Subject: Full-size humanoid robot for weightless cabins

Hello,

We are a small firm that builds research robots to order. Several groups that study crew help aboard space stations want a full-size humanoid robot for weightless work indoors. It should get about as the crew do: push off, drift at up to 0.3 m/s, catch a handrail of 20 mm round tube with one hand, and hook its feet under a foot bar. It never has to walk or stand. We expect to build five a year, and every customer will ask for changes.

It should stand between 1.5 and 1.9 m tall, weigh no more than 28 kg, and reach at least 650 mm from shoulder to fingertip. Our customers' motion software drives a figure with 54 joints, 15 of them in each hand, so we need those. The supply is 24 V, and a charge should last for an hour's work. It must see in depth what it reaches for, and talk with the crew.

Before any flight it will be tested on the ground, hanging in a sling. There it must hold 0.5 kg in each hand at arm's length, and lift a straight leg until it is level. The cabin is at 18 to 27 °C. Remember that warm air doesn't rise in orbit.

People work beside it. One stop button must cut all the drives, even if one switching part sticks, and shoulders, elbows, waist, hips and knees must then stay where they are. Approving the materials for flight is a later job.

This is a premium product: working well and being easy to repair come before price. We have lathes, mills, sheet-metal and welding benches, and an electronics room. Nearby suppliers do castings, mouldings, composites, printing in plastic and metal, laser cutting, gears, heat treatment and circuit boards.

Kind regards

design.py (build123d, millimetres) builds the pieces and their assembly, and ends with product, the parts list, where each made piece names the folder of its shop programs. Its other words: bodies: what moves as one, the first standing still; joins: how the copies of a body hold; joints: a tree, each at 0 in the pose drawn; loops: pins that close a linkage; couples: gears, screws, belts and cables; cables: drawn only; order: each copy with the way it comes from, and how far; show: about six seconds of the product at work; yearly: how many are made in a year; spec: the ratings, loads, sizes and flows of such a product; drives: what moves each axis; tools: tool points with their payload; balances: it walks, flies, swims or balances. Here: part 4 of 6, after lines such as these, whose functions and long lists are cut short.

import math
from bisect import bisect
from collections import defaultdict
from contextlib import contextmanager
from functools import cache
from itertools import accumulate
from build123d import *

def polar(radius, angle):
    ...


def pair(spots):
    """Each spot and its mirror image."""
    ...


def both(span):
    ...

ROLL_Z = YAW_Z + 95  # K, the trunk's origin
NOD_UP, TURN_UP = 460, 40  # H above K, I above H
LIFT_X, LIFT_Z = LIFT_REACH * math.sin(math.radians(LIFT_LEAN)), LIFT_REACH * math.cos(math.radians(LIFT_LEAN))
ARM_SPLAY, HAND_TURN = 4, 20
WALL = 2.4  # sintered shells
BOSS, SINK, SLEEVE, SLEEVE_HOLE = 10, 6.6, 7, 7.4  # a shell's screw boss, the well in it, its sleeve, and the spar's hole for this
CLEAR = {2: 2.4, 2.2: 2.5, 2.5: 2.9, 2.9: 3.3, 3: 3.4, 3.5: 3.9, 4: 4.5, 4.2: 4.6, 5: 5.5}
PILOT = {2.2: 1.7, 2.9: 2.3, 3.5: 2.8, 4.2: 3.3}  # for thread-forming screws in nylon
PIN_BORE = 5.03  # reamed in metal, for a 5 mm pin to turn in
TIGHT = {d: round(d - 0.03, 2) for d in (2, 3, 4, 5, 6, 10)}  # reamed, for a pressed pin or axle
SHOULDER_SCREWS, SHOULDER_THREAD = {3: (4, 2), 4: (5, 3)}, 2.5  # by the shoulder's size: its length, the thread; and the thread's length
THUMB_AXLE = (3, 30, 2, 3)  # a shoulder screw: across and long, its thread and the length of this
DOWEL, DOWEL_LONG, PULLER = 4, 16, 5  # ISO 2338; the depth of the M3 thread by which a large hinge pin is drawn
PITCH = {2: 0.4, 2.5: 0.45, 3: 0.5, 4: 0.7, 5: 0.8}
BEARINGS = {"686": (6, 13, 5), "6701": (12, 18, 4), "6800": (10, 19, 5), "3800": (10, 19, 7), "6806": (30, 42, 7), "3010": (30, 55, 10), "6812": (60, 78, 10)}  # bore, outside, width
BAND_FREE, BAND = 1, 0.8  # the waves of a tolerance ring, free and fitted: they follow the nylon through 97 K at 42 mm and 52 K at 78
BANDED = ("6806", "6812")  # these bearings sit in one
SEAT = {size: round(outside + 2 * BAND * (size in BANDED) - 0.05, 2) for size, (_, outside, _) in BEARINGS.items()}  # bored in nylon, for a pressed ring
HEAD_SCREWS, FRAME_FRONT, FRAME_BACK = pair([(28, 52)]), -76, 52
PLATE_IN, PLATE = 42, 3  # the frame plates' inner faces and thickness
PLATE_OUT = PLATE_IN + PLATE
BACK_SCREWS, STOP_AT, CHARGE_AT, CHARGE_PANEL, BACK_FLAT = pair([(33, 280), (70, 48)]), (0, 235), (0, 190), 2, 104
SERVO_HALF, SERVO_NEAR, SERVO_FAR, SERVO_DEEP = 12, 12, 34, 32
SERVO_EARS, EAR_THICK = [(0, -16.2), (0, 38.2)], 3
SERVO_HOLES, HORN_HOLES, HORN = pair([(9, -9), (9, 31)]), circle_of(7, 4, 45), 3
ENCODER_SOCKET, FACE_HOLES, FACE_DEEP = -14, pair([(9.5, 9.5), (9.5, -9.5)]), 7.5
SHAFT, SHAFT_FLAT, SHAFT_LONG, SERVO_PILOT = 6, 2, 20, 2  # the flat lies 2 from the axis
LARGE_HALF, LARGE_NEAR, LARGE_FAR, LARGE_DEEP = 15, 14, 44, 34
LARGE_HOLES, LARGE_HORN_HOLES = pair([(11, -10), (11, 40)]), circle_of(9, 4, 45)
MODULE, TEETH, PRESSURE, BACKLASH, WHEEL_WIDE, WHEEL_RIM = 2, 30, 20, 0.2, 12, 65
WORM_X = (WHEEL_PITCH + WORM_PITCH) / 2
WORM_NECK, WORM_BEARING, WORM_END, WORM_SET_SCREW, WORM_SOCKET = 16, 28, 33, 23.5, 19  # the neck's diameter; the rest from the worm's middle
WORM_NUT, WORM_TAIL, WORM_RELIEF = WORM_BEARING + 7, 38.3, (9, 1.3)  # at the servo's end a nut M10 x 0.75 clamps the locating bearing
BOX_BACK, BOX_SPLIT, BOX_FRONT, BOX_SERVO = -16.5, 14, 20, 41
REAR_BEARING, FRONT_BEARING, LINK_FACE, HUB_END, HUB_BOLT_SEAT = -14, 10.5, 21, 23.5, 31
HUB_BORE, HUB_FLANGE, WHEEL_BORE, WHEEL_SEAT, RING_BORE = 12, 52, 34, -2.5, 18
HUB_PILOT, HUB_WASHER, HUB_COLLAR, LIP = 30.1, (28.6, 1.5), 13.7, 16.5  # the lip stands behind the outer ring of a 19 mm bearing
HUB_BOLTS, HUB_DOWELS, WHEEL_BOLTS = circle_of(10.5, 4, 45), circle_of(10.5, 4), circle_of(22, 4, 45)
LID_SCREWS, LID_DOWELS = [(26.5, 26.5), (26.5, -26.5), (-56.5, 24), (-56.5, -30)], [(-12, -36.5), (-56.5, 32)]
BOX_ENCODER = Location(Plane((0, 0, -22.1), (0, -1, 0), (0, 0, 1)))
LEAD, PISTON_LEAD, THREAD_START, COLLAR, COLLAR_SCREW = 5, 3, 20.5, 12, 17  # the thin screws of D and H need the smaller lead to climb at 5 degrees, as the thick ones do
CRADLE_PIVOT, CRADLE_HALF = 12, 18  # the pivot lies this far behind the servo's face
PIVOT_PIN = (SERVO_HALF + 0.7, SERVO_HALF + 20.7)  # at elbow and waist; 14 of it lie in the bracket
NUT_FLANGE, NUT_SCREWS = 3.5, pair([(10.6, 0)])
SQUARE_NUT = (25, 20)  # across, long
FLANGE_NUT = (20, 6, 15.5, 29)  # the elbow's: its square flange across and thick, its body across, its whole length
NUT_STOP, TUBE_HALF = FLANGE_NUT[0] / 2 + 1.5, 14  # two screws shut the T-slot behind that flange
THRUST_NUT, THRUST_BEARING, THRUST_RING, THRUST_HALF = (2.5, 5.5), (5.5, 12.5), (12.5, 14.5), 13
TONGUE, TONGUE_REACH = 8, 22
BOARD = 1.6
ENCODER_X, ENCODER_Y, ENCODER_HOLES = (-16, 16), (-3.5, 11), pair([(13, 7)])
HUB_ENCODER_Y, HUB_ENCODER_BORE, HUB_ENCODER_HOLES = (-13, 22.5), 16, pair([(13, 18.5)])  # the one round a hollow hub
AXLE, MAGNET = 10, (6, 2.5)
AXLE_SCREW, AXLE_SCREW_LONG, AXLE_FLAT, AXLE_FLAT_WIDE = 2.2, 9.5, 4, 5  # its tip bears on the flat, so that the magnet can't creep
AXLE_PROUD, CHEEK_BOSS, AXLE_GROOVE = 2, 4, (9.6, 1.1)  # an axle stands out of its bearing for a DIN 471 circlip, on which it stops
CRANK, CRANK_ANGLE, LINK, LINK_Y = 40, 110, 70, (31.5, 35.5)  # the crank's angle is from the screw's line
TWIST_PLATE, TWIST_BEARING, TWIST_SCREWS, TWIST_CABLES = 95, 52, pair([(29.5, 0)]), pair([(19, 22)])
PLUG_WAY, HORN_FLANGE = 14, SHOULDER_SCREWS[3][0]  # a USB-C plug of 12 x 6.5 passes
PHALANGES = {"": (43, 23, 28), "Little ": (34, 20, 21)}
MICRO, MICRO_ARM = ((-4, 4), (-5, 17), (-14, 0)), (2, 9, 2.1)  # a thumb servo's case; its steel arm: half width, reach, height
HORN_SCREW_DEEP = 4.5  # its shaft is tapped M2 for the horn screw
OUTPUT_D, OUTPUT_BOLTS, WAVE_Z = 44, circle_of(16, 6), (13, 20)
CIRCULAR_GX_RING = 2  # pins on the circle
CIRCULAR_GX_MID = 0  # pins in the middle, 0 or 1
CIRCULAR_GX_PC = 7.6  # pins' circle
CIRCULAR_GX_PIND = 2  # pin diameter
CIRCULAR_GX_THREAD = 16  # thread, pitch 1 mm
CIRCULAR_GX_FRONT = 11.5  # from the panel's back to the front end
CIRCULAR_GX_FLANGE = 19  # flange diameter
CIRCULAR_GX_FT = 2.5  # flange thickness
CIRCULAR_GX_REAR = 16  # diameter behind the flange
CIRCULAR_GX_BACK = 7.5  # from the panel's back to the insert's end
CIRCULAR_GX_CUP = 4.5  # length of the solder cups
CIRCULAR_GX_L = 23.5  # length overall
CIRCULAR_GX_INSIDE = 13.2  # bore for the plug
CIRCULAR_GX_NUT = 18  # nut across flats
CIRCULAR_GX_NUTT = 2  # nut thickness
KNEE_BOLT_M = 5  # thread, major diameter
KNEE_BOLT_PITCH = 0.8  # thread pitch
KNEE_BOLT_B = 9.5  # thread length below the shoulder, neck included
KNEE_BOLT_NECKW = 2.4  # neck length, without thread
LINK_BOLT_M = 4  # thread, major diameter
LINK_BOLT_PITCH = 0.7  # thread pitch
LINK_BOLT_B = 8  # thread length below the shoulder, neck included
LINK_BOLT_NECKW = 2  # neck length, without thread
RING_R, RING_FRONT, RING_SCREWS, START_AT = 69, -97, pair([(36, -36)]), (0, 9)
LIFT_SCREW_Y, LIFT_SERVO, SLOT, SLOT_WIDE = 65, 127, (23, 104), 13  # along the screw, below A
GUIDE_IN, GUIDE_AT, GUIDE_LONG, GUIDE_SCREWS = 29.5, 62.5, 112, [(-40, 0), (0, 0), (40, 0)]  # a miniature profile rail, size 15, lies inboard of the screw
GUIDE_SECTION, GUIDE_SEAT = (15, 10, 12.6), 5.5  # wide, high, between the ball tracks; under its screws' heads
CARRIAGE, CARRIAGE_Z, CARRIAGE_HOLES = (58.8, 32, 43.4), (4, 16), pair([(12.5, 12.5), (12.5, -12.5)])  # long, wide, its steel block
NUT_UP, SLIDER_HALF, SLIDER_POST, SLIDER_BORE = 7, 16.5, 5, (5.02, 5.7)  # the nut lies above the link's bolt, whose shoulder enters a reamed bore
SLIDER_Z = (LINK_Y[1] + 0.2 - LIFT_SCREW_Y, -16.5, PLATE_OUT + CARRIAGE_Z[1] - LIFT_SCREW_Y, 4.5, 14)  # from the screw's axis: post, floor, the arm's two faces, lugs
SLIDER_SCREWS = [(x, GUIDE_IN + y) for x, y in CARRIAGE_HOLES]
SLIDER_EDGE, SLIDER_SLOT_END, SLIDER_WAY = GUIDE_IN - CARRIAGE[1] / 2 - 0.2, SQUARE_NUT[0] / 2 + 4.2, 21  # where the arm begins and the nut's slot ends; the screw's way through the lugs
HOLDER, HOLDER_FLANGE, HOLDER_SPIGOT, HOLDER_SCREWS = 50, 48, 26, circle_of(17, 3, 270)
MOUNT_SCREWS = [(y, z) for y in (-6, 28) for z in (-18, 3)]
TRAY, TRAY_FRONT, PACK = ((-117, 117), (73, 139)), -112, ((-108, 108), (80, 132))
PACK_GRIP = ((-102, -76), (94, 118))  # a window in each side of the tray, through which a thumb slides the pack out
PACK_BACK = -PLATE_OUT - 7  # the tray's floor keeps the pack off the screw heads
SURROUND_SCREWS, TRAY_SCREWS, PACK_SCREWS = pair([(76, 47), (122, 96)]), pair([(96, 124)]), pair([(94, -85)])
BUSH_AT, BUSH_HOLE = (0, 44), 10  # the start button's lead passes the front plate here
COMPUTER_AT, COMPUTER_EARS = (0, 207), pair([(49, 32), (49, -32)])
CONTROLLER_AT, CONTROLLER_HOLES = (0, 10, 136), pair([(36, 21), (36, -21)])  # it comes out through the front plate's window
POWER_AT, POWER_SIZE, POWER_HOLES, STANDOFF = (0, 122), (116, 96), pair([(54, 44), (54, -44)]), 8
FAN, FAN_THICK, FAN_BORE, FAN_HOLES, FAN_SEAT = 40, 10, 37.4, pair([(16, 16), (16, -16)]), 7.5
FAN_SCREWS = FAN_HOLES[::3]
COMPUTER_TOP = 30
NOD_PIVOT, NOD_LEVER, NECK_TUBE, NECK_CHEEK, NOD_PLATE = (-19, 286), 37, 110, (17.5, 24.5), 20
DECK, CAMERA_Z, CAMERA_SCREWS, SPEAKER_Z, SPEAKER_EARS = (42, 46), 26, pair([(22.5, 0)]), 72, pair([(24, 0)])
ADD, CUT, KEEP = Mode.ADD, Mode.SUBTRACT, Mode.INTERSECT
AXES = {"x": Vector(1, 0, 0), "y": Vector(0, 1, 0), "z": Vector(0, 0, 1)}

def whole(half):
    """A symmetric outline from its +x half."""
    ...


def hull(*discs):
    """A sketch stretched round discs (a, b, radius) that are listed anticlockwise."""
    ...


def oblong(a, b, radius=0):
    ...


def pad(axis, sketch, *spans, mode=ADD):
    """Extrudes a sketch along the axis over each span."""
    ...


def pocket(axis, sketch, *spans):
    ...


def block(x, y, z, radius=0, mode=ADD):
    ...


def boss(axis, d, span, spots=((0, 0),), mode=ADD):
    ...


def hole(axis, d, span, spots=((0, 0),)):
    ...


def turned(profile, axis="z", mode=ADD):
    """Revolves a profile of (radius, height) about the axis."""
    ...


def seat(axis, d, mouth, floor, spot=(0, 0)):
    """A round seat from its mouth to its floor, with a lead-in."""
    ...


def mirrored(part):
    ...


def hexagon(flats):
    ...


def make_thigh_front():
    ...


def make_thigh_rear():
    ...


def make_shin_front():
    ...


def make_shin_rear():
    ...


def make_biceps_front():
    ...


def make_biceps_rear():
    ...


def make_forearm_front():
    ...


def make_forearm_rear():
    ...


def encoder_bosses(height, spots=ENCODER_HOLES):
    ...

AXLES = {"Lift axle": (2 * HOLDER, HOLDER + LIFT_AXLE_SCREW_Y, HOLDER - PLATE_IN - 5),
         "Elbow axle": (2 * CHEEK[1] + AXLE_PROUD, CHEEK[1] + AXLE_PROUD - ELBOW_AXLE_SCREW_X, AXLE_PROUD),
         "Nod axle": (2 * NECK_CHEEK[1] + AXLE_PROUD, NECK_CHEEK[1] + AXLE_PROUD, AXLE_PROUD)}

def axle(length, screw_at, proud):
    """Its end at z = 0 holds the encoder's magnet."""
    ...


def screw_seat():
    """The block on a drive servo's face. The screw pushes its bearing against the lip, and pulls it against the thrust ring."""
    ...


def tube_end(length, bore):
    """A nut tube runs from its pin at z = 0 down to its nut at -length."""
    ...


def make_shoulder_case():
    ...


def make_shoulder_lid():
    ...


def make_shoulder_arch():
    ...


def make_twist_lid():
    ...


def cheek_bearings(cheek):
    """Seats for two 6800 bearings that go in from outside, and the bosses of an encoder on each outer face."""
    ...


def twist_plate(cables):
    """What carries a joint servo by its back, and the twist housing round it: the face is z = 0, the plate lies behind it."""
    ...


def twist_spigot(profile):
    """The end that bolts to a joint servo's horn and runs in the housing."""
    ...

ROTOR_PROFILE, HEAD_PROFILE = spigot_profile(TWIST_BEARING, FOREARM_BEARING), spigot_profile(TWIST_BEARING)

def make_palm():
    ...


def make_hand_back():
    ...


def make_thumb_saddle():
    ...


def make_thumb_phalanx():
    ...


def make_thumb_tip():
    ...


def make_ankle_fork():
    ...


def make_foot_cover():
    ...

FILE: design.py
@cache
def make_bearing_holder():
    with BuildPart() as holder:
        turned([(0, PLATE_IN), (HOLDER_SPIGOT / 2 - 0.4, PLATE_IN), (HOLDER_SPIGOT / 2, PLATE_IN + 0.4), (HOLDER_SPIGOT / 2, PLATE_OUT), (21, PLATE_OUT), (21, HOLDER_FLANGE), (12.5, HOLDER_FLANGE), (12, HOLDER), (0, HOLDER)])
        with Locations(holder_encoder()):
            encoder_bosses(2.5 + HOLDER - HOLDER_FLANGE)
        seat("z", SEAT["6800"], PLATE_IN, PLATE_IN + 5)
        hole("z", LIP, (PLATE_IN, HOLDER))
        hole("z", CLEAR[3], (PLATE_OUT, HOLDER), HOLDER_SCREWS)
    return holder.part


def holder_encoder():
    return Pos(0, 0, HOLDER + 2.5 + BOARD) * Rot(180, 0, 0)


@cache
def make_lift_axle():
    return axle(*AXLES["Lift axle"])


@cache
def make_nod_axle():
    return axle(*AXLES["Nod axle"])


@cache
def make_lift_mount():
    foot = PLATE_OUT - LIFT_SCREW_Y
    with BuildPart() as mount:
        pad("x", oblong((-13, 36), (-25, 8), 2), (foot, -SERVO_HALF - 0.3))
        block((foot, -4), (-13, 36), (0, 8))
        screw_seat()
        hole("x", PILOT[3.5], (foot, foot + 7.7), MOUNT_SCREWS)
    return mount.part


def guide_section(play=0):
    wide, high, waist = GUIDE_SECTION
    return whole([(0, 0), *[(w / 2 + play, z) for w, z in ((wide, 0), (wide, high - 4), (waist, high - 2.8), (wide, high - 1.6), (wide, high + play))], (0, high + play)])


@cache
def make_lift_rail():
    with BuildPart() as rail:
        pad("x", guide_section(), (-GUIDE_LONG / 2, GUIDE_LONG / 2))
        hole("z", 3.5, (0, GUIDE_SEAT), GUIDE_SCREWS)
        hole("z", 6, (GUIDE_SEAT, GUIDE_SECTION[1]), GUIDE_SCREWS)
    return rail.part


@cache
def make_lift_carriage():
    (long, wide, steel), (low, high) = CARRIAGE, CARRIAGE_Z
    with BuildPart() as carriage:
        block((-steel / 2, steel / 2), (-wide / 2, wide / 2), CARRIAGE_Z)
        block((-long / 2, long / 2), (0.3 - wide / 2, wide / 2 - 0.3), (low, high - 0.4))  # end caps
        pocket("x", guide_section(0.02), (-long, long))
        hole("z", 3, (high - 4, high), CARRIAGE_HOLES)
    return carriage.part


def slider_plan():
    return oblong((-SLIDER_HALF, SLIDER_HALF), (-15, GUIDE_IN + SLIDER_HALF), 2)


def slider_post():
    return hull((-NUT_UP, 0, SLIDER_POST), (NUT_UP, 0, SLIDER_POST))


@cache
def make_shoulder_slider():
    """The screw runs along x. Two lugs hold the nut, an arm lies on the carriage, and a post reaches through the rear plate to the link, without touching the plate. The post's second bore serves on the right side."""
    post, floor, under, arm, top = SLIDER_Z
    (across, long), (bore, deep) = SQUARE_NUT, SLIDER_BORE
    with BuildPart() as slider:
        pad("z", slider_plan(), (floor, top))
        pad("z", slider_post(), (post, floor))
        for span in ((floor, under), (arm, top)):
            block((-20, 20), (SLIDER_EDGE, 50), span, mode=CUT)
        block((0.02 - long / 2, long / 2 - 0.02), (-30, SLIDER_SLOT_END), (-across / 2, top), 4, CUT)
        hole("x", SLIDER_WAY, (-20, 20))
        hole("z", 4, (post, 0), pair([(NUT_UP, 0)]))
        hole("z", bore, (post, post + deep), pair([(NUT_UP, 0)]))
        hole("z", CLEAR[3], (under, arm), SLIDER_SCREWS)
    return slider.part


@cache
def make_lift_link():
    with BuildPart() as link:
        pad("z", hull((0, 0, 6), (0, LINK, 6)), (0, LINK_Y[1] - LINK_Y[0]))
        hole("z", PIN_BORE, (0, 5), [(0, 0), (0, LINK)])
    return link.part


@cache
def make_waist_ring():
    front, back = RING_FRONT, -PLATE_OUT
    with BuildPart() as ring:
        turned([(RING_R, back), (RING_R, front + 15, 12), (57, front + 5), (56, front + 6), (55, front + 4), (34.6, front), (34.6, front + 4), (31, front + 4), (31, front + 7), (54, front + 8.5), (RING_R - WALL, front + 17, 9), (RING_R - WALL, back)], "y")
        for s in (1, -1):  # stays
            pad("y", [(s * 67, 12), (s * 95, -5), (s * 93, -10), (s * 81, -4), (s * 79, -6), (s * 79, -18), (s * 72, -18), (s * 72, -2), (s * 68, -2)], (back - 4, back))
        boss("y", BOSS, (front + 6, back), RING_SCREWS)
        hole("y", CLEAR[3], (front, back), RING_SCREWS)
        hole("y", SINK, (front, back - 3), RING_SCREWS)
    return ring.part


@cache
def make_waist_boss():
    front = RING_FRONT
    with BuildPart() as centre:
        turned([(0, front + 4), (34.5, front + 4), (34.5, front - 3, 1.5), (23, front - 4), (21, front + 1), (0, front + 1)], "y")
        hole("y", 12.2, (front, front + 4), [START_AT])
        hole("y", 2, (front, front + 4), [(0, -1.5), (0, -18)])
    return centre.part


@cache
def make_start_button():
    with BuildPart() as button:
        turned([(0, -20), (6, -20), (6, 0), (9, 0), (8, 2), (4.5, 2), (4.5, 1.2), (0, 1.2)])
    return button.part


@cache
def make_start_button_nut():
    with BuildPart() as nut:
        pad("z", hexagon(14), (0, 2))
        hole("z", 12, (0, 2))
    return nut.part


@cache
def make_stop_button():
    with BuildPart() as button:
        turned([(0, -30), (8, -30), (8, 0), (11, 0), (11, 4), (7, 4), (7, 10), (15, 10), (15, 19, 6), (0, 20)])
    return button.part


@cache
def make_stop_button_nut():
    with BuildPart() as nut:
        pad("z", hexagon(19), (0, 3))
        hole("z", 16, (0, 3))
    return nut.part


def make_circular_gx_shell():
    with BuildPart() as shell:
        with BuildSketch(Plane.XY.offset(-CIRCULAR_GX_BACK)):
            Circle(CIRCULAR_GX_REAR / 2)
        extrude(amount=CIRCULAR_GX_BACK)
        with BuildSketch(Plane.XY.offset(-CIRCULAR_GX_FT)):
            Circle(CIRCULAR_GX_FLANGE / 2)
        extrude(amount=CIRCULAR_GX_FT)
        with BuildSketch():
            Circle(CIRCULAR_GX_THREAD / 2)
        extrude(amount=CIRCULAR_GX_FRONT)
        chamfer(shell.faces().sort_by(Axis.Z)[-1].edges(), 0.4)
        Cylinder(CIRCULAR_GX_INSIDE / 2, 3 * CIRCULAR_GX_L, mode=Mode.SUBTRACT)
        with Locations((0, CIRCULAR_GX_INSIDE / 2, 0)):  # the slot for the plug's key
            Box(2.2, 1.2, CIRCULAR_GX_FRONT + 1, align=(Align.CENTER, Align.CENTER, Align.MIN), mode=Mode.SUBTRACT)
    return shell.part


def make_circular_gx_insert():
    with BuildPart() as insert:
        with Locations((0, 0, -CIRCULAR_GX_BACK)):
            Cylinder(CIRCULAR_GX_INSIDE / 2 - 0.03, CIRCULAR_GX_BACK + 1, align=(Align.CENTER, Align.CENTER, Align.MIN))
        with PolarLocations(CIRCULAR_GX_PC / 2, CIRCULAR_GX_RING, start_angle=90 + 180 / CIRCULAR_GX_RING):
            Cylinder(CIRCULAR_GX_PIND / 2 + 0.03, 3 * CIRCULAR_GX_L, mode=Mode.SUBTRACT)
        if CIRCULAR_GX_MID:
            Cylinder(CIRCULAR_GX_PIND / 2 + 0.03, 3 * CIRCULAR_GX_L, mode=Mode.SUBTRACT)
    return insert.part


def make_circular_gx_pins():
    with BuildPart() as pins:
        with BuildSketch(Plane.XY.offset(-CIRCULAR_GX_BACK - CIRCULAR_GX_CUP)) as ends:
            with PolarLocations(CIRCULAR_GX_PC / 2, CIRCULAR_GX_RING, start_angle=90 + 180 / CIRCULAR_GX_RING):
                Circle(CIRCULAR_GX_PIND / 2)
            if CIRCULAR_GX_MID:
                Circle(CIRCULAR_GX_PIND / 2)
        extrude(amount=CIRCULAR_GX_L - 2)
        chamfer(pins.faces().group_by(Axis.Z)[-1].edges(), 0.2 * CIRCULAR_GX_PIND)
        with BuildSketch(Plane.XY.offset(-CIRCULAR_GX_BACK - CIRCULAR_GX_CUP)):  # hollow ends for the solder
            with PolarLocations(CIRCULAR_GX_PC / 2, CIRCULAR_GX_RING, start_angle=90 + 180 / CIRCULAR_GX_RING):
                Circle(0.32 * CIRCULAR_GX_PIND)
            if CIRCULAR_GX_MID:
                Circle(0.32 * CIRCULAR_GX_PIND)
        extrude(amount=CIRCULAR_GX_CUP - 0.5, mode=Mode.SUBTRACT)
    return pins.part


def make_circular_gx_nut():
    with BuildPart() as nut:
        with BuildSketch(Plane.XY.offset(2)):
            RegularPolygon(CIRCULAR_GX_NUT / 2, 6, major_radius=False)
            Circle(CIRCULAR_GX_THREAD / 2 + 0.04, mode=Mode.SUBTRACT)
        extrude(amount=CIRCULAR_GX_NUTT)
    return nut.part


@cache
def make_belly_surround():
    back = -PLATE_OUT
    edge = whole([(0, 38), (127, 38, 8), (137, 107, 8), (0, 107)])
    with BuildPart() as surround:
        pad("y", edge, (back - 10, back))
        hole("y", 2 * RING_R + 4, (back - 10, back))
        for s in (1, -1):
            pocket("y", [(s * 62, 69, 1), (s * 75, 56, 3), (s * 113, 56, 2), (s * 115, 69, 1)], (back - 10, back))
        pad("y", oblong(*TRAY, 1), (TRAY_FRONT, back))
        pocket("y", oblong(*[(a - 0.3, b + 0.3) for a, b in PACK], 1), (TRAY_FRONT, PACK_BACK))
        for span in both((PACK[0][1] + 2.3, TRAY[0][1] - 2)):  # the tray's walls are hollow from behind
            block(span, (TRAY_FRONT + 3, back), (TRAY[1][0] + 2, TRAY[1][1] - 2), mode=CUT)
        for span in ((TRAY[1][0] + 2, PACK[1][0] - 2.3), (PACK[1][1] + 2.3, TRAY[1][1] - 2)):
            block((-86, 86), (TRAY_FRONT + 3, back), span, mode=CUT)
        pad("x", oblong(*[(a - 2, b + 2) for a, b in PACK_GRIP], 10), *both((PACK[0][1] + 0.3, TRAY[0][1])))
        pocket("x", oblong(*PACK_GRIP, 8), *both((PACK[0][1], TRAY[0][1])))
        pocket("y", oblong((-84, 84), (82, 126), 6), (PACK_BACK, back))
        hole("y", CLEAR[3], (back - 10, back), SURROUND_SCREWS + TRAY_SCREWS)
        hole("y", SINK, (back - 11, back - 3), SURROUND_SCREWS + TRAY_SCREWS)
        hole("z", CLEAR[4], (TRAY[1][0], PACK[1][0]), PACK_SCREWS)
        hole("z", 8.2, (TRAY[1][0], TRAY[1][0] + 2.5), PACK_SCREWS)
    return surround.part


@cache
def make_battery():
    x, (low, high) = PACK
    with BuildPart() as pack:
        pad("y", oblong(x, (low - 0.3, high), 1), (TRAY_FRONT + 1, PACK_BACK))
        hole("z", 4, (low - 1, low + 7), PACK_SCREWS)
        for span in both((x[1] - 3, x[1])):  # thumb grips
            hole("x", 16, span, [(PACK_GRIP[0][1] - 8, (low + high) / 2)])
    return pack.part


@cache
def make_computer():
    with BuildPart() as computer:
        block((-54, 54), (-40, 40), (0, 3), 4)
        block((-44, 44), (-40, 40), (3, 22), 3)
        for x in range(-36, 37, 8):  # fins
            block((x - 1, x + 1), (-36, 36), (22, COMPUTER_TOP))
        boss("z", 6.4, (22, COMPUTER_TOP), FAN_HOLES)
        hole("z", 3, (22, COMPUTER_TOP), FAN_HOLES)
        for x in (-30, -10, 10, 30):  # sockets
            block((x - 6.5, x + 6.5), (-41, -36), (8, 15), mode=CUT)
        hole("z", CLEAR[3], (0, 3), COMPUTER_EARS)
    return computer.part


@cache
def make_controller():
    with BuildPart() as board:
        block((-40, 40), (-25, 25), (0, BOARD), 2)
        block((-10, 10), (-10, 10), (BOARD, BOARD + 2))
        for y in both((17, 24)):
            block((-30, 30), y, (BOARD, BOARD + 7))
        hole("z", CLEAR[2.2], (0, BOARD), CONTROLLER_HOLES)
    return board.part


@cache
def make_power_board():
    x, y = POWER_SIZE
    with BuildPart() as board:
        block((-x / 2, x / 2), (-y / 2, y / 2), (0, BOARD), 3)
        hole("z", 3.2, (0, BOARD), POWER_HOLES)
    return board.part


@cache
def make_standoff():
    with BuildPart() as standoff:
        pad("z", hexagon(5.5), (0, STANDOFF))
        boss("z", 3, (-5, 0))
        hole("z", 3, (STANDOFF - 6, STANDOFF))
    return standoff.part


@cache
def make_cable_bush():
    with BuildPart() as bush:
        turned([(3, -PLATE - 1), (BUSH_HOLE / 2, -PLATE - 1), (BUSH_HOLE / 2, 0), (6.5, 0), (6.5, 1.5), (3, 1.5)])
    return bush.part


@cache
def make_neck_tube():
    with BuildPart() as tube:
        turned([(0, -NECK_TUBE), (13, -NECK_TUBE), (13, -TONGUE_REACH, 2), (0, -TONGUE_REACH)])
        tube_end(NECK_TUBE, 15.7)
        hole("z", PILOT[2.2], (-NECK_TUBE, 7 - NECK_TUBE), NUT_SCREWS)
    return tube.part


@cache
def make_neck_rocker():
    under = NOD_PLATE - 4
    with BuildPart() as rocker:
        pad("x", [(-15, under), (-15, -15, 14.9), (15, -15, 14.9), (15, under)], *both(NECK_CHEEK))
        pad("x", [(-NOD_LEVER - 7, -7, 6.9), (7 - NOD_LEVER, -7, 6.9), (11 - NOD_LEVER, under + 1), (-NOD_LEVER, under + 1), (-NOD_LEVER - 7, 6)], *both((TONGUE / 2 + 0.4, 10)))
        hole("x", TIGHT[5], (-20, 20), [(-NOD_LEVER, 0)])
        boss("z", 8, (under - 6, under), TWIST_SCREWS)
        cheek_bearings(NECK_CHEEK)
        with Locations((0, 0, NOD_PLATE)):
            twist_plate(TWIST_CABLES)
            block((-40, 40), (-5.3, 5.3), (0, 2), mode=CUT)
            hole("z", PILOT[2.9], (-10, 0), TWIST_SCREWS)
    return rocker.part


@cache
def make_head_frame():
    low, high = DECK
    horn = NOD_PLATE + SERVO_DEEP + HORN - TURN_UP
    with BuildPart() as frame:
        block((-34, 34), (FRAME_FRONT, FRAME_BACK), DECK)
        for y in ((FRAME_FRONT + 14, -26), (24, FRAME_BACK - 12)):
            block((-22, 22), y, DECK, 5, CUT)
        for x in both((30, 34)):
            block(x, (FRAME_FRONT, FRAME_BACK), (high, high + 10))
        block((-34, 34), (FRAME_FRONT, FRAME_FRONT + 4), (CAMERA_Z - 10, high + 12))
        pad("y", whole([(0, low), (34, low), (34, 62), (29, SPEAKER_Z + 6, 3), (0, SPEAKER_Z + 6)]), (FRAME_BACK - 4, FRAME_BACK))
        for y in ((FRAME_FRONT, FRAME_FRONT + 9), (FRAME_BACK - 9, FRAME_BACK)):
            boss("y", 9, y, HEAD_SCREWS)
            hole("y", PILOT[2.9], y, HEAD_SCREWS)
        with Locations((0, 0, horn)):
            twist_spigot(HEAD_PROFILE)
        hole("z", 23, DECK)
        hole("y", CLEAR[3], (FRAME_FRONT, FRAME_FRONT + 4), [(x, CAMERA_Z) for x, _ in CAMERA_SCREWS])
        pocket("y", oblong((-PLUG_WAY / 2, PLUG_WAY / 2), (SPEAKER_Z - 5, SPEAKER_Z + 3), 2), (FRAME_BACK - 4, FRAME_BACK))
        hole("y", PILOT[2.2], (FRAME_BACK - 4, FRAME_BACK), [(x, SPEAKER_Z) for x, _ in SPEAKER_EARS])
    return frame.part


@cache
def make_camera():
    with BuildPart() as camera:
        block((-45, 45), (-12.5, 12.5), (0, 24), 12)
        hole("z", 8, (23, 24), [(x, 0) for x in (-32, -11, 4, 32)])
        hole("z", 3, (0, 5), CAMERA_SCREWS)
    return camera.part


@cache
def make_speaker():
    with BuildPart() as speaker:
        turned([(0, 0), (18, 0), (18, 11), (16, 11), (5, 7), (0, 8)])
        pad("z", hull((-24, 0, 3.5), (24, 0, 3.5)), (0, 2))
        hole("z", CLEAR[2.2], (0, 2), SPEAKER_EARS)
    return speaker.part


# ======================================================================== the right side


@cache
def make_thigh_front_right():
    return mirrored(make_thigh_front())


@cache
def make_thigh_rear_right():
    return mirrored(make_thigh_rear())


@cache
def make_shin_front_right():
    return mirrored(make_shin_front())


@cache
def make_shin_rear_right():
    return mirrored(make_shin_rear())


@cache
def make_biceps_front_right():
    return mirrored(make_biceps_front())


@cache
def make_biceps_rear_right():
    return mirrored(make_biceps_rear())


@cache
def make_forearm_front_right():
    return mirrored(make_forearm_front())


@cache
def make_forearm_rear_right():
    return mirrored(make_forearm_rear())


@cache
def make_shoulder_case_right():
    return mirrored(make_shoulder_case())


@cache
def make_shoulder_lid_right():
    return mirrored(make_shoulder_lid())


@cache
def make_shoulder_arch_right():
    return mirrored(make_shoulder_arch())


@cache
def make_twist_lid_right():
    return mirrored(make_twist_lid())


@cache
def make_palm_right():
    return mirrored(make_palm())


@cache
def make_hand_back_right():
    return mirrored(make_hand_back())


@cache
def make_thumb_saddle_right():
    return mirrored(make_thumb_saddle())


@cache
def make_thumb_phalanx_right():
    return mirrored(make_thumb_phalanx())


@cache
def make_thumb_tip_right():
    return mirrored(make_thumb_tip())


@cache
def make_ankle_fork_right():
    return mirrored(make_ankle_fork())


@cache
def make_foot_cover_right():
    return mirrored(make_foot_cover())


@cache
def make_lift_mount_right():
    return mirrored(make_lift_mount())


# ======================================================================== pieces

WHITE, IVORY, GREY, SLATE, RED, ORANGE = "#f0f2f4 paint", "#d2d1c8 paint", "#9b9da0 paint", "#505153 paint", "#9c3f3c paint", "#e0854f paint"


def made(material, finish, **more):
    return {"material": material, "finish": finish, **more}


def printed(finish):
    return made("PA12", finish)


def bought(name, material, finish, grams, **more):
    return {"bought": name, "material": material, "finish": finish, "grams": grams, **more}


def tapped(d, spots, start, end):
    return [{"male": False, "d": d, "pitch": PITCH[d], "from": [*spot, start], "to": [*spot, end]} for spot in spots]


SCREW_END = [{"male": True, "d": 10, "pitch": 0.75, "from": [0, 0, THRUST_NUT[1]], "to": [0, 0, THRUST_NUT[0]]}, {"male": False, "d": 4, "pitch": PITCH[4], "from": [0, -COLLAR / 2, COLLAR_SCREW], "to": [0, -SHAFT / 2, COLLAR_SCREW]}]
PIECES = {
    **{f"Cap screw M{d}x{n}": {"bought": f"ISO4762 M{d}x{n}", "finish": "blackened steel"} for d, n in ((2, 4), (2.5, 6), (2.5, 8), (3, 8), (3, 12), (3, 25), (4, 10), (4, 12), (4, 16), (5, 40))},
    **{f"Shoulder bolt {d}x{n}": bought(f"fitted shoulder screw {d} h8 x {n}, thread M{m} x {SHOULDER_THREAD}", "hardened stainless steel", "steel", round(0.07 * d * d, 1), threads=[{"male": True, "d": m, "pitch": PITCH[m], "from": [0, 0, -n], "to": [0, 0, -n - SHOULDER_THREAD]}]) for d, (n, m) in SHOULDER_SCREWS.items()},
    "Shoulder bolt 3x30": bought("shoulder screw 3 x 30, M2, 12.9", "alloy steel 12.9", "blackened steel", 2, threads=[{"male": True, "d": 2, "pitch": PITCH[2], "from": [0, 0, -THUMB_AXLE[1]], "to": [0, 0, -THUMB_AXLE[1] - THUMB_AXLE[3]]}]),
    "Shoulder bolt 5x10": bought("shoulder screw 5 x 10, M4, 12.9", "alloy steel 12.9", "blackened steel", 4.0, threads=[{"male": True, "d": LINK_BOLT_M, "pitch": LINK_BOLT_PITCH, "from": [0, 0, -LINK_BOLT_NECKW], "to": [0, 0, -LINK_BOLT_B]}]),  # with threadlocker
    "Shoulder bolt 6x16": bought("shoulder screw 6 x 16, M5, ISO 7379, 12.9", "alloy steel 12.9", "blackened steel", 7.3, threads=[{"male": True, "d": KNEE_BOLT_M, "pitch": KNEE_BOLT_PITCH, "from": [0, 0, -KNEE_BOLT_NECKW], "to": [0, 0, -KNEE_BOLT_B]}]),
    **{f"Tolerance ring {size}": bought(f"tolerance ring AN {BEARINGS[size][1]} x {BEARINGS[size][2]} for plastic housings, waves {BAND_FREE} high, {BAND} fitted", "stainless spring steel 301", "steel", grams) for size, grams in zip(BANDED, (1.5, 4))},
    **{f"Button screw M{d}x{n}": {"bought": f"ISO7380 M{d}x{n}"} for d, n in ((3, 6), (3, 8), (3, 16), (3, 20), (4, 10))},
    **{f"Tapping screw {d}x{n}": {"bought": f"TAPPING {d}x{n}"} for d, n in ((2.2, 6.5), (2.2, 9.5), (2.9, 9.5), (2.9, 13), (2.9, 16), (3.5, 9.5), (3.5, 13), (3.5, 19), (4.2, 19))},
    **{f"Pin {d}x{n}": {"bought": f"ISO2338 {d}x{n}"} for d, n in ((2, 8), (DOWEL, DOWEL_LONG), (4, 50))},
    **{f"Knurled pin {d}x{n}": bought(f"hinge pin {d} x {n}, knurled at one end", "hardened stainless steel", "steel", round(0.0061 * d * d * n, 1)) for d, n in ((2, 14), (3, 6))},
    **{f"Knurled pin {d}x{n}": bought(f"pull dowel {d} x {n}, knurled at the end that is tapped M3 for a puller" + ", plain end e8" * (d == 6), "hardened stainless steel", "steel", round(0.0061 * (d * d * n - 9 * PULLER), 1), threads=tapped(3, [(0, 0)], n, n - PULLER)) for d, n in ((5, 10), (5, 14), (5, 20), (6, 14))},
    **{f"Bearing {size} {ring} ring": {"bought": f"BEARING {size}"} for size in ("686", "6800") for ring in ("inner", "outer")},
    **{f"Bearing {size} {ring} ring": bought(name, "bearing steel", "ground steel", grams) for size, name, weights in (
        ("6701", "sealed thin section bearing 12 x 18 x 4", (1.2, 1.9)),
        ("3800", "sealed double row angular contact ball bearing 10 x 19 x 7, 1.4 kN static", (3, 5)),
        ("3010", "crossed roller bearing 30 x 55 x 10, split outer ring, 8.36 kN", (49.3, 70.7))) for ring, grams in zip(("inner", "outer"), weights)},
    "Bearing 6806 inner ring": bought("sealed thin section bearing 30 x 42 x 7", "bearing steel", "ground steel", 10),
    "Bearing 6806 outer ring": bought("sealed thin section bearing 30 x 42 x 7", "bearing steel", "ground steel", 15),
    "Bearing 6812 inner ring": bought("sealed thin section bearing 60 x 78 x 10", "bearing steel", "ground steel", 42),
    "Bearing 6812 outer ring": bought("sealed thin section bearing 60 x 78 x 10", "bearing steel", "ground steel", 62),

    "Set screw": {"bought": "ISO4026 M4x4"},
    "Lock nut": {"bought": "ISO7040 M5"},
    "Circlip": bought("shaft circlip DIN 471 10 x 1, groove 9.6 x 1.1", "spring steel", "blackened spring steel", 0.4, flexible=True),
    "Large circlip": bought("shaft circlip DIN 471 30 x 1.5, groove 28.6 x 1.6", "spring steel", "blackened spring steel", 3.3, flexible=True),
    "Thrust nut": bought("thin bearing nut M10 x 0.75, 14 across flats", "steel", "zinc steel", 2.1, threads=[{"male": False, "d": 10, "pitch": 0.75, "from": [0, 0, THRUST_NUT[0]], "to": [0, 0, THRUST_NUT[1]]}]),
    "Thigh front": printed(IVORY),
    "Thigh rear": printed(IVORY),
    "Shin front": printed(IVORY),
    "Shin rear": printed(IVORY),
    "Biceps front": printed(IVORY),
    "Biceps rear": printed(IVORY),
    "Forearm front": printed(IVORY),
    "Forearm rear": printed(IVORY),
    "Face shell": printed(WHITE),
    "Skull": printed(WHITE),
    "Face panel": printed(ORANGE),
    "Visor": made("resin", "#2c2c2e tinted clear plastic"),  # smoke-tinted clear resin, polished on both faces, so that the camera sees through it
    "Brow band": printed("#a8402c paint"),
    "Ear": printed("#c9cbcd paint"),
    "Chest plate": printed(WHITE),
    "Back cover": printed("#dcdfe2 paint"),
    "Drive servo case": bought(DRIVE_SERVO := "brushless bus servo gearmotor 24 V 44 W, multi-turn, 420 rpm, 1 N m rated, 2 N m peak, with driver and encoder input", "aluminium", "#c9c7c4 paint", 104, threads=tapped(3, FACE_HOLES, 0, -FACE_DEEP)),
    "Drive servo shaft": bought(DRIVE_SERVO, "steel", "steel", 6),
    "Lift servo case": bought(SLOW_SERVO := "brushless bus servo gearmotor 24 V 44 W, multi-turn, 280 rpm, 1.5 N m rated, 3 N m peak, with driver and encoder input", "aluminium", "#c9c7c4 paint", 104, threads=tapped(3, FACE_HOLES, 0, -FACE_DEEP)),
    "Lift servo shaft": bought(SLOW_SERVO, "steel", "steel", 6),
    "Joint servo case": bought(JOINT_SERVO := "bus servo 24 V, 46 x 24 x 32, 1.5 N m rated, 4 N m peak, 12-bit encoder", "aluminium", "black plastic", 76, threads=tapped(2.5, SERVO_HOLES, -SERVO_DEEP, 6 - SERVO_DEEP)),
    "Joint servo horn": bought(JOINT_SERVO, "aluminium", "aluminium", 6, threads=tapped(2, HORN_HOLES, HORN, 0)),
    "Large servo case": bought(LARGE_SERVO := "brushless bus servo 24 V, 58 x 30 x 34, 5 N m rated, 15 N m peak, 12-bit encoder", "aluminium", "#48484a paint", 170, threads=tapped(3, LARGE_HOLES, -LARGE_DEEP, 6 - LARGE_DEEP)),
    "Large servo horn": bought(LARGE_SERVO, "steel", "steel", 15, threads=tapped(3, LARGE_HORN_HOLES, HORN, 0)),
    "Worm": made("steel C45", "steel"),
    "Worm wheel": bought("throated worm wheel, module 2, 30 teeth, right hand, for a single-start worm of 22, bored and drilled", "phosphor bronze", "bronze", 190),
    "Worm hub": made("aluminium 7075-T6", "aluminium"),
    "Hub washer": made("stainless steel 304", "steel"),
    "Ring magnet": bought("ring magnet 28 x 18 x 2.5, magnetised across", "neodymium", "nickel", 6.5),
    "Magnet": {"bought": "MAGNET 6x2.5"},
    "Encoder board": made("FR4", "green"),
    "Hub encoder board": made("FR4", "green"),
    "Piston screw": bought(SCREW_12 := "lead screw 12 x 3 with polymer nut, machined end", "hard anodised aluminium", "#5a5650 paint", 23, threads=SCREW_END),
    "Piston nut": bought(SCREW_12, "POM", "#b8494d plastic", 4.8),
    "Neck nut": bought(SCREW_12, "POM", "#55524e plastic", 4),
    "Waist screw": bought(SCREW_WAIST := "lead screw 20 x 5 x 125 with square polymer nut, machined end", "hard anodised aluminium", "#77726b paint", 92, threads=SCREW_END),
    "Waist nut": bought(SCREW_WAIST, "POM", "#b8494d plastic", 9),
    "Shoulder screw": bought(SCREW_SHOULDER := "lead screw 20 x 5 x 190 with square polymer nut, machined end", "hard anodised aluminium", "#77726b paint", 138, threads=SCREW_END),
    "Shoulder nut": bought(SCREW_SHOULDER, "POM", "#b8494d plastic", 9),
    "Thrust ring": made("stainless steel 304", "steel"),
    "Screw cradle": printed(SLATE),
    "Waist cradle": printed("#c98688 paint") | {"folder": "screw_cradle"},
    "Shoulder case": printed("#8b8d90 paint"),
    "Shoulder lid": printed("#8b8d90 paint"),
    "Shoulder arch": printed(GREY),
    "Twist lid": printed(GREY),
    "Upper arm frame": printed("#858585 paint"),
    "Elbow tube": printed(IVORY),
    "Elbow axle": made("stainless steel 303", "steel"),
    "Forearm frame": printed("#bdbdb8 paint"),
    "Twist housing": printed("#7c3033 paint"),
    "Forearm housing": printed("#7c3033 paint"),
    "Forearm rotor": printed(RED),
    "Palm": printed("#a3a2a2 paint"),
    "Hand back": printed("#a3a2a2 paint"),
    "Hand board": bought("hand controller board, 24 V bus in, 8 V 3 A converter, seven servo ports", "FR4", "green", 9),
    "Finger base": printed("#a3a2a2 paint"),
    "Finger spring": made("spring steel", "steel"),
    **{(kind + name).capitalize(): printed(finish) for kind in PHALANGES for name, finish in (("first phalanx", "#b1b0b2 paint"), ("second phalanx", "#b4b9cc paint"), ("fingertip", "#b1b0ae paint"))},
    **{(kind + name).capitalize(): made("stainless steel 304", "steel") for kind in PHALANGES for name in ("first link", "second link")},
    "Finger servo case": bought(FINGER_SERVO := "micro linear servo actuator 8 V, stroke 10, 70 N rated, 100 N peak, 14 mm/s, self-locking", "aluminium", "black plastic", 15),
    "Finger servo rod": bought(FINGER_SERVO, "stainless steel", "steel", 2),
    "Thumb servo case": bought(THUMB_SERVO := "sub-micro servo 8 V, 22 x 8 x 14, 0.15 N m rated, 0.4 N m peak, metal gears and steel arm", "aluminium", "#55565a paint", 7.5),
    "Thumb servo shaft": bought(THUMB_SERVO, "steel", "steel", 1, threads=tapped(2, [(0, 0)], MICRO_ARM[2], MICRO_ARM[2] - HORN_SCREW_DEEP)),
    "Thumb saddle": printed("#b1b0ae paint"),
    "Thumb phalanx": printed("#b1b0ae paint"),
    "Thumb tip": printed("#b1b0ae paint"),
    "Reducer case": bought(REDUCER := "strain wave reducer, size 17 flat, 100:1, 16 N m rated, 37 N m peak, with crossed roller bearing", "steel", "blackened steel", 270),
    "Reducer output": bought(REDUCER, "steel", "steel", 135, threads=tapped(4, OUTPUT_BOLTS, 0, 9)),
    "Wave generator": bought(REDUCER, "steel", "steel", 55),
    "Stator": bought(MOTOR := "frameless brushless motor 50 x 8, 24 V 60 W, 0.28 N m rated, 0.9 N m peak, with Hall sensors", "electrical steel and copper", "copper", 62),
    "Rotor": bought(MOTOR, "steel", "nickel", 23),
    "Brake body": bought(BRAKE := "spring-applied brake 40 x 8, 24 V 4 W, 0.35 N m", "steel", "blackened steel", 58),
    "Brake hub": bought(BRAKE, "steel", "steel", 5),
    "Leg driver": bought("brushless servo driver 24 V, 4 A, 10 A peak, RS-485 bus, with brake output and encoder input", "aluminium", "black paint", 38),
    "Module housing": made("aluminium 6061-T6", "#58595b paint"),
    "Rotor shaft": made("aluminium 7075-T6", "aluminium"),
    "Motor partition": made("aluminium 6061-T6", "aluminium"),
    "Motor shield": made("aluminium 6061-T6", "#58595b paint"),
    "Magnet cup": made("aluminium 6061-T6", "aluminium"),
    "Module cap": printed(SLATE),
    "Hip flange": made("aluminium 6061-T6", "aluminium"),
    "Knee bracket": made("aluminium 6061-T6", "#58595b paint"),
    "Thigh spar": made("aluminium 6063-T6", "#58595b paint"),
    "Shin spar": made("aluminium 6063-T6", "#58595b paint"),
    "Shin backing": made("aluminium 6061-T6", "aluminium"),
    "Ankle block": made("aluminium 6061-T6", "aluminium"),
    "Ankle fork": printed("#a4a6aa paint"),
    "Foot tower": printed(GREY),
    "Foot bearing cap": made("stainless steel 304", "steel"),
    "Foot bearing washer": made("stainless steel 304", "steel"),
    "Sole": made("aluminium 5052-H32", "aluminium"),
    "Sole pad": made("rubber", "#b5b4ac rubber"),
    "Foot cover": printed(IVORY),
    "Pelvis": printed("#d9dbde paint"),
    "Yaw housing": printed("#d9dbde paint"),
    "Turntable": printed("#d9dbde paint"),
    "Roll hub": made("aluminium 7075-T6", "aluminium"),
    "Waist nut beam": printed("#c98688 paint"),
    "Front plate": made("aluminium 5052-H32", WHITE),
    "Rear plate": made("aluminium 5052-H32", "#dcdfe2 paint"),
    "Belly frame": printed(SLATE),
    "Neck post": printed("#d0d3d6 paint"),
    "Bearing holder": printed(GREY),
    "Lift axle": made("stainless steel 303", "steel"),
    "Nod axle": made("stainless steel 303", "steel"),
    "Lift mount": printed(GREY),
    "Shoulder slider": made("aluminium 6061-T6", "aluminium"),
    "Lift rail": bought(PROFILE_RAIL := f"profile rail and carriage miniature 15, long, {GUIDE_LONG} long, 6.37 kN", "bearing steel", "ground steel", 119),
    "Lift carriage": bought(PROFILE_RAIL, "bearing steel", "ground steel", 92, threads=tapped(3, CARRIAGE_HOLES, CARRIAGE_Z[1], CARRIAGE_Z[1] - 4)),
    "Fan": bought("axial fan 40 x 40 x 10, 24 V 1.2 W, 11 m3/h", "PBT-GF30", "black plastic", 17),
    "Lift link": made("stainless steel 304", "steel"),
    "Waist ring": printed("#606163 paint"),
    "Waist boss": printed("#c4c7ca paint"),
    "Belly surround": printed("#bfc2c5 paint"),
    "Neck tube": printed("#55524e paint"),
    "Neck rocker": printed(GREY),
    "Head frame": printed(GREY),
    "Power board": made("FR4", "black"),
    "Battery": bought("lithium-ion pack 7S 25 V 8 Ah 200 Wh, 30 A, with protection board, thermistor and XT60 lead", "ABS", "#86868b plastic", 1250, threads=tapped(4, PACK_SCREWS, PACK[1][0] - 0.3, PACK[1][0] + 7)),
    "Computer": bought("embedded computer 12-30 V 15 W, USB and Wi-Fi, heat sink tapped for a 40 mm fan", "aluminium", "black paint", 310, threads=tapped(3, FAN_HOLES, COMPUTER_TOP, 22)),
    "Controller": bought("real-time controller board 24 V 2 W with inertial sensor, RS-485 bus master, three 24 V enable outputs and two sense inputs", "FR4", "black", 35),
    "Camera": bought("stereo depth camera 90 x 25 x 24, USB, 2 W", "aluminium", "black paint", 72, threads=tapped(3, CAMERA_SCREWS, 0, 5)),
    "Speaker": bought("USB speaker 3 W with microphone, 36 x 11", "ABS", "black plastic", 24),
    "Standoff": bought("hex standoff M3 x 8, male-female", "brass", "brass", 1.6, threads=[*tapped(3, [(0, 0)], STANDOFF, STANDOFF - 6), {"male": True, "d": 3, "pitch": 0.5, "from": [0, 0, 0], "to": [0, 0, -5]}]),
    "Cable bush": bought("push-in cable bush for a 10 mm hole", "PA6", "black plastic", 0.3),
    "Start button": bought("push button 12 mm, 24 V 2 A, latching", "stainless steel", "steel", 9, threads=[{"male": True, "d": 12, "pitch": 0.75, "from": [0, 0, 0], "to": [0, 0, -12]}]),
    "Start button nut": bought("panel nut M12 x 0.75", "brass", "nickel", 1, threads=[{"male": False, "d": 12, "pitch": 0.75, "from": [0, 0, 0], "to": [0, 0, 2]}]),
    "Stop button": bought("emergency stop button 16 mm, latching, 2 NC, 24 V 3 A", "PA6", "#c8201c plastic", 22, threads=[{"male": True, "d": 16, "pitch": 1, "from": [0, 0, 0], "to": [0, 0, -14]}]),
    "Charging socket": bought(GX16 := "GX aviation connector, 16 mm panel socket, 2 pins, 125 V, 7 A", "zinc alloy, nickel plated", "nickel", 9.6, threads=[{"male": True, "d": 16, "pitch": 1, "from": [0, 0, 0], "to": [0, 0, CIRCULAR_GX_FRONT]}]),
    "Charging socket insert": bought(GX16, "phenolic", "black plastic", 1.2),
    "Charging socket pins": bought(GX16, "brass, silver plated", "brass", 0.91),
    "Charging socket nut": bought(GX16, "brass, nickel plated", "nickel", 1.4, threads=[{"male": False, "d": 16, "pitch": 1, "from": [0, 0, CHARGE_PANEL], "to": [0, 0, CHARGE_PANEL + CIRCULAR_GX_NUTT]}]),
    "Stop button nut": bought("panel nut M16 x 1", "PA6", "black plastic", 1, threads=[{"male": False, "d": 16, "pitch": 1, "from": [0, 0, 0], "to": [0, 0, 3]}]),
}
HANDED = ["Thigh front", "Thigh rear", "Shin front", "Shin rear", "Biceps front", "Biceps rear", "Forearm front", "Forearm rear", "Shoulder case", "Shoulder lid", "Shoulder arch", "Twist lid", "Palm", "Hand back", "Thumb saddle", "Thumb phalanx", "Thumb tip", "Ankle fork", "Foot cover", "Lift mount"]
PIECES |= {name + " right": PIECES[name] for name in HANDED}

# ======================================================================== assembly

PLACES, BODIES = defaultdict(list), defaultdict(list, pelvis=[])
ORDER, JOINS, JOINTS, LOOPS, COUPLES, DRIVES, TOOLS, CABLES = [], [], [], [], [], [], [], []
TURNED_ROUND = {"Forearm rotor", "Thigh spar", "Shin spar"}  # these serve on the right side when turned half round
TURNED_OVER = {"Sole", "Sole pad"}
BENCH = [ORDER]  # the steps of each group that is being built
X, Y, Z = AXES.values()


class Frame:
    """A place on the left side, or with hand = -1 its mirror image on the right."""

    def __init__(self, place=Location(), hand=1):
        self.place, self.hand = place, hand

    def __mul__(self, move):
        return Frame(self.place * move, self.hand)

    def at(self, spot, z=Z, y=None):
        """The frame at a spot of this one, with its z and y axes along the given ways."""
        return self * Location(Plane(spot, z_dir=z) if y is None else Plane(spot, Vector(y).cross(Vector(z)), z))

    def point(self, *spot):
        p = (self.place * Pos(*spot or (0, 0, 0))).position
        return [round(v, 4) for v in (self.hand * p.X, p.Y, p.Z)]

    def way(self, way):
        v = (self.place * Pos(way)).position - self.place.position
        return [round(c, 6) for c in (self.hand * v.X, v.Y, v.Z)]

    def axis(self, way):
        """So that the same angle moves both sides alike."""
        return [self.hand * c for c in self.way(way)]

    def location(self):
        return Location(Plane(self.point(), self.way(X * self.hand), self.way(Z)))


def copy_of(piece, frame, body):
    if frame.hand < 0 and piece + " right" in PIECES:
        piece += " right"
    elif frame.hand < 0 and piece in TURNED_ROUND:
        frame = frame * Rot(0, 0, 180)
    elif frame.hand < 0 and piece in TURNED_OVER:
        frame = frame * Rot(0, 180, 0)
    PLACES[piece].append(frame.location())
    BODIES[body].append(f"{piece}-{len(PLACES[piece])}")
    return BODIES[body][-1]


def step(copies, frame=None, come=Z, travel=60):
    BENCH[-1].append({"put": list(copies), **({"from": frame.way(come), "travel": travel} if BENCH[-1] else {})})


def put(piece, frame, body, come=Z, travel=60):
    """Places a copy; it comes from that way of its own frame."""
    step([name := copy_of(piece, frame, body)], frame, come, travel)
    return name


def put_each(piece, frame, spots, body, way=Z, travel=40):
    """Screws or pins at several spots, their heads toward way."""
    step(names := [copy_of(piece, frame.at(spot, way), body) for spot in spots], frame, way, travel)
    return names


def put_unit(pieces, frame, bodies, come=Z, travel=60):
    """The parts of a bought unit go in together."""
    step(names := [copy_of(piece, frame, body) for piece, body in zip(pieces, bodies)], frame, come, travel)
    return names


def bearing_rings(size, frame, inner, outer):
    return [copy_of(f"Bearing {size} inner ring", frame, inner), copy_of(f"Bearing {size} outer ring", frame, outer)]


def put_bearing(size, frame, inner, outer, come=Z, travel=30):
    step(rings := bearing_rings(size, frame, inner, outer), frame, come, travel)
    return rings


@contextmanager
def aside(name, frame, come=Z, travel=100):
    """What is put within is built on the bench first, and then goes in as one."""
    BENCH.append(steps := [])
    yield
    BENCH.pop()
    BENCH[-1].append({"group": name, "steps": steps})
    BENCH[-1].append({"put": ["@" + name], **({"from": frame.way(come), "travel": travel} if any("put" in s for s in BENCH[-1]) else {})})


def join(a, b, how):
    JOINS.append([a, b, how])


def hinge(name, on, moves, frame, way=Z, span=None):
    JOINTS.append({"name": name, "type": "hinge", "on": on, "moves": moves, "at": frame.point(), "axis": frame.axis(way), **({"range": list(span)} if span else {})})


def slide(name, on, moves, frame, way, span):
    JOINTS.append({"name": name, "type": "slide", "on": on, "moves": moves, "at": frame.point(), "axis": frame.way(way), "range": list(span)})


def loop(a, b, frame, way, **more):
    LOOPS.append({"between": [a, b], "at": frame.point(), "axis": frame.way(way), **more})


def drive(joint, by, rated, peak, speed, **more):
    DRIVES.append({"joint": joint, "by": by, "rated": rated, "peak": peak, "speed": speed, **more})


def on(height, spots):
    return [(*spot, height) for spot in spots]


def fit_encoder(frame, body, board="Encoder board", holes=ENCODER_HOLES):
    put(board, frame, body, -Z, 20)
    put_each("Tapping screw 2.2x6.5", frame, on(0, holes), body, -Z, 15)


def fit_axle(piece, frame, hub, body, near, far, travel):
    """The near bearing is pressed onto the axle first, as far as its circlip, since no anvil gets behind it later. A stepped cup then pushes axle and outer ring together.
    frame is at the magnet, with y toward the flat and its screw."""
    length, screw_at, proud = AXLES[piece]
    with aside(f"{piece} {len(PLACES[piece]) + 1}", frame, Z, travel):
        name = put(piece, frame, body)
        put("Circlip", frame * Pos(0, 0, -proud), body, Z, 10)
        step(near, frame, -Z, length)
    for other in (hub, near[0], far[0]):
        join(name, other, "press")
    put_each(f"Tapping screw {AXLE_SCREW}x{AXLE_SCREW_LONG}", frame, [(0, AXLE_FLAT + AXLE_SCREW_LONG, -screw_at)], body, Y, 20)
    join(put("Magnet", frame * Pos(0, 0, -MAGNET[1]), body, Z, 10), name, "glue")


def fit_drive_servo(frame, fixed, turning, set_screw, kind="Drive"):
    """Its shaft goes into a worm or screw, whose set screw bears on the flat."""
    servo = put_unit([kind + " servo case", kind + " servo shaft"], frame, [fixed, turning], -Z, 40)
    put_each("Tapping screw 2.9x9.5", frame, on(-EAR_THICK, SERVO_EARS), fixed, -Z, 45)
    put_each("Set screw", frame, [(0, -SHAFT_FLAT - 4, set_screw)], turning, -Y, 50)
    return servo


def fit_band(size, frame, holder, body, come=Z, travel=30):
    """A tolerance ring is sprung into a nylon seat; the bearing is then pressed into it."""
    join(band := put(f"Tolerance ring {size}", frame, body, come, travel), holder, "press")
    return band


def fit_banded_bearing(frame, at, housing, fixed, moving, come=Z, travel=30):
    """Gives its inner ring."""
    band = fit_band("6806", frame * Pos(0, 0, at), housing, fixed, come, travel)
    inner, outer = put_bearing("6806", frame * Pos(0, 0, at), moving, fixed, come, travel)
    join(outer, band, "press")
    return inner


def fit_fan(frame, body):
    """Into its seat in a cover, from inside."""
    put("Fan", frame, body, -Z, 30)
    put_each("Tapping screw 2.9x16", frame, on(-FAN_THICK, FAN_SCREWS), body, -Z, 30)


def fit_dowels(frame, top, spots, holder, body):
    for dowel in put_each(f"Pin {DOWEL}x{DOWEL_LONG}", frame, on(top - DOWEL_LONG, spots), body, Z, 20):
        join(dowel, holder, "press")


def fit_worm_set(name, box, case, lid, fixed, moving, span, torques, way=Z, screws=LID_SCREWS, dowels=LID_DOWELS, lid_at=None):
    """Lays a worm set into its case, closes it, and adds servo and encoder. A double-row bearing next to the servo takes the worm's thrust both ways; the far bearing floats.
    The hub's bearings are pressed into case and lid first, by their outer rings. Hub and lid then go on between two sleeves that bear on the inner rings, so the balls carry no press."""
    turning, along = name + " worm", box.at((-WORM_X, 0, 0), Y, X)
    fit_dowels(box, BOX_FRONT - 0.5, dowels, case, fixed)
    rear = fit_banded_bearing(box, REAR_BEARING, case, fixed, moving, Z, 45)
    with aside(name + " gears", box, Z, 50):
        hub = put("Worm hub", box, moving)
        fit_dowels(box, HUB_BOLT_SEAT - 0.2, HUB_DOWELS, hub, moving)
        wheel = put("Worm wheel", box, moving, -Z, 30)
        put_each("Cap screw M3x12", box, on(WHEEL_SEAT, WHEEL_BOLTS), moving, -Z, 30)
        join(put("Ring magnet", box * Pos(0, 0, REAR_BEARING - 3.5), moving, -Z, 15), hub, "glue")
        with aside(name + " worm shaft", box, -X, 20):
            worm = put("Worm", along, turning)
            ends = [put_bearing(size, along * Pos(0, 0, z), turning, fixed, come, 15) for size, z, come in (("3800", -WORM_NUT, -Z), ("6800", WORM_BEARING, Z))]
            put("Thrust nut", along * Pos(0, 0, -WORM_NUT - THRUST_NUT[1]), turning, -Z, 15)
    with aside(name + " lid", box, Z, 40):
        lid = put(lid, lid_at or box, fixed)
        front = fit_banded_bearing(box, FRONT_BEARING, lid, fixed, moving, -Z)
    for inner in (rear, front):
        join(inner, hub, "press")
    for inner, _ in ends:
        join(inner, worm, "press")
    put_each("Tapping screw 2.9x13", box, on(BOX_SPLIT + 3, screws), fixed, Z, 40)
    servo = fit_drive_servo(along * Pos(0, 0, -BOX_SERVO), fixed, turning, BOX_SERVO - WORM_SET_SCREW)
    fit_encoder(box * BOX_ENCODER, fixed, "Hub encoder board", HUB_ENCODER_HOLES)
    hinge(name, fixed, moving, box, way, span)
    hinge(turning, fixed, turning, along)
    COUPLES.append({"follows": turning, "drive": name, "ratio": TEETH * box.hand * way.Z, "between": [worm, wheel]})
    drive(name, servo, *torques, 80)  # 1 N m x 30 x 0.42 gives 12; the controller keeps each joint to what its link bears
    return lid


def bolt_to_hub(box, body, travel=20):
    put("Hub washer", box * Pos(0, 0, HUB_BOLT_SEAT), body, Z, min(travel, 25))
    put_each("Cap screw M4x16", box, on(HUB_BOLT_SEAT + HUB_WASHER[1], HUB_BOLTS), body, Z, travel)


def fit_screw(name, frame, carrier, screw, fixed, kind="Drive"):
    """A lead screw in its thrust bearing, on its servo. Four bolts draw thrust ring, carrier and servo together."""
    turning = name + " screw"
    with aside(turning, frame, Z, 20):
        put("Thrust ring", frame * Pos(0, 0, THRUST_RING[0]), fixed)
        inner, outer = put_bearing("3800", frame * Pos(0, 0, THRUST_BEARING[0]), turning, fixed, -Z, 20)
        screw = put(screw, frame, turning, Z, 20)
        put("Thrust nut", frame, turning, -Z, 15)
    join(outer, carrier, "press")
    join(inner, screw, "press")
    hinge(turning, fixed, turning, frame)
    servo = fit_drive_servo(frame, fixed, turning, COLLAR_SCREW, kind)
    put_each("Button screw M3x20", frame, on(THRUST_RING[1], FACE_HOLES), fixed, Z, 30)
    return screw, servo


def fit_square_nut(piece, frame, cage, body):
    """The cage keys the nut, and the screw, which passes through both, keeps it in."""
    join(nut := put(piece, frame, body, Y, 35), cage, "press")  # a hand push into a printed window, eased with a file
    return nut


def screw_in_nut(name, frame, fixed, screw, nut, span, lead=LEAD):
    slide(name + " nut", fixed, name + " nut", frame, Z, span)
    COUPLES.append({"follows": name + " screw", "drive": name + " nut", "ratio": -360 / lead * frame.hand, "between": [screw, nut], "unit": True})


def stroke(pivot, axis, pin, span):
    """How far a rod from pivot to pin shortens and lengthens as the pin turns about axis; all in one plane."""
    lever = complex(*pin) - complex(*axis)
    ends = [abs(complex(*axis) + lever * complex(*polar(1, a)) - complex(*pivot)) - math.dist(pivot, pin) for a in span]
    return round(min(ends) - 0.2, 1), round(max(ends) + 0.2, 1)


def fit_piston(name, pivot, length, tube, tube_long, nut, on_body, span, come, slotted):
    """Cradle, screw and nut tube; pivot's z points along the screw to the tube's pin. The nut is shut into a T-slot, or is screwed to the tube's mouth."""
    cradle, end = name + " cradle", pivot * Pos(0, 0, length)
    face, mouth = pivot * Pos(0, 0, CRADLE_PIVOT), end * Pos(0, 0, -tube_long)
    with aside(name + " piston", pivot, come, 80):
        screw, servo = fit_screw(name, face, put("Screw cradle", face, cradle), "Piston screw", cradle)
        with aside(name + " tube", pivot, Z, 110):
            holder = put(tube, end, name + " nut")
            if slotted:
                nut = fit_square_nut(nut, mouth * Rot(0, 180, 0), holder, name + " nut")
                for way in (X, -X):
                    put_each("Tapping screw 2.9x9.5", mouth, [(way.X * TUBE_HALF, NUT_STOP, -FLANGE_NUT[1] / 2)], name + " nut", way, 20)
            else:
                nut = put(nut, mouth * Pos(0, 0, -NUT_FLANGE), name + " nut", -Z, 25)
                put_each("Tapping screw 2.2x9.5", mouth, on(-NUT_FLANGE, NUT_SCREWS), name + " nut", -Z, 30)
    hinge(cradle, on_body, cradle, pivot, X, (-6, 6))
    screw_in_nut(name, mouth, cradle, screw, nut, span, PISTON_LEAD)
    return servo


def fit_pivot_pins(pivot, holder, body, length):
    for way in (X, -X):
        join(put(f"Knurled pin 5x{length}", pivot.at(way * PIVOT_PIN[0], way), body, Z, length + 6), holder, "press")


def fit_shells(frame, body, pieces, front_screws=(), rear_screws=(), fan=None):
    """Two half shells; the screws are (piece, spots, y of the boss's foot)."""
    put(pieces[0], frame, body, -Y, 120)
    if fan:
        with aside(body + " shell", frame, Y, 120):
            put(pieces[1], frame, body)
            fit_fan(frame.at(fan, Y, Z), body)
    else:
        put(pieces[1], frame, body, Y, 120)
    for screws, way in ((front_screws, -1), (rear_screws, 1)):
        for piece, spots, foot in screws:
            put_each(piece, frame, [(x, way * (foot + 2.5), z) for x, z in spots], body, Y * way, 100)


def fit_twist(name, plate, fixed, moving, turn=0):
    """A joint servo on its plate. Gives the horn's face."""
    face = plate * Pos(0, 0, SERVO_DEEP)
    step(servo := [copy_of("Joint servo case", face, fixed), copy_of("Joint servo horn", face * Rot(0, 0, turn), moving)], face, Z, 40)
    put_each("Cap screw M2.5x8", plate, on(-4, SERVO_HOLES), fixed, -Z, 15)
    drive(name, servo, 1.5, 4, 90)
    return face * Pos(0, 0, HORN) * Rot(0, 0, turn)


def bolt_to_horn(horn, body, travel):
    put_each("Shoulder bolt 3x4", horn, on(HORN_FLANGE, HORN_HOLES), body, Z, travel)


def fit_cheek_bearings(frame, cheek, holder, inner_body, outer_body):
    """The far one is pressed into its cheek now; the near one goes in with the axle."""
    near, far = (bearing_rings("6800", frame.at(way * (cheek[1] - 5), way), inner_body, outer_body) for way in (X, -X))
    step(far, frame, -X, 12)
    for _, outer in (near, far):
        join(outer, holder, "press")
    return near, far


def cheek_encoder(frame, cheek):
    return frame.at((cheek[1] + CHEEK_BOSS + BOARD, 0, 0), -X, -Z)


def lift_frame(hand):
    return Frame(Pos(LIFT_X, 0, ROLL_Z + LIFT_Z) * Rot(0, -ARM_SPLAY, 0), hand)
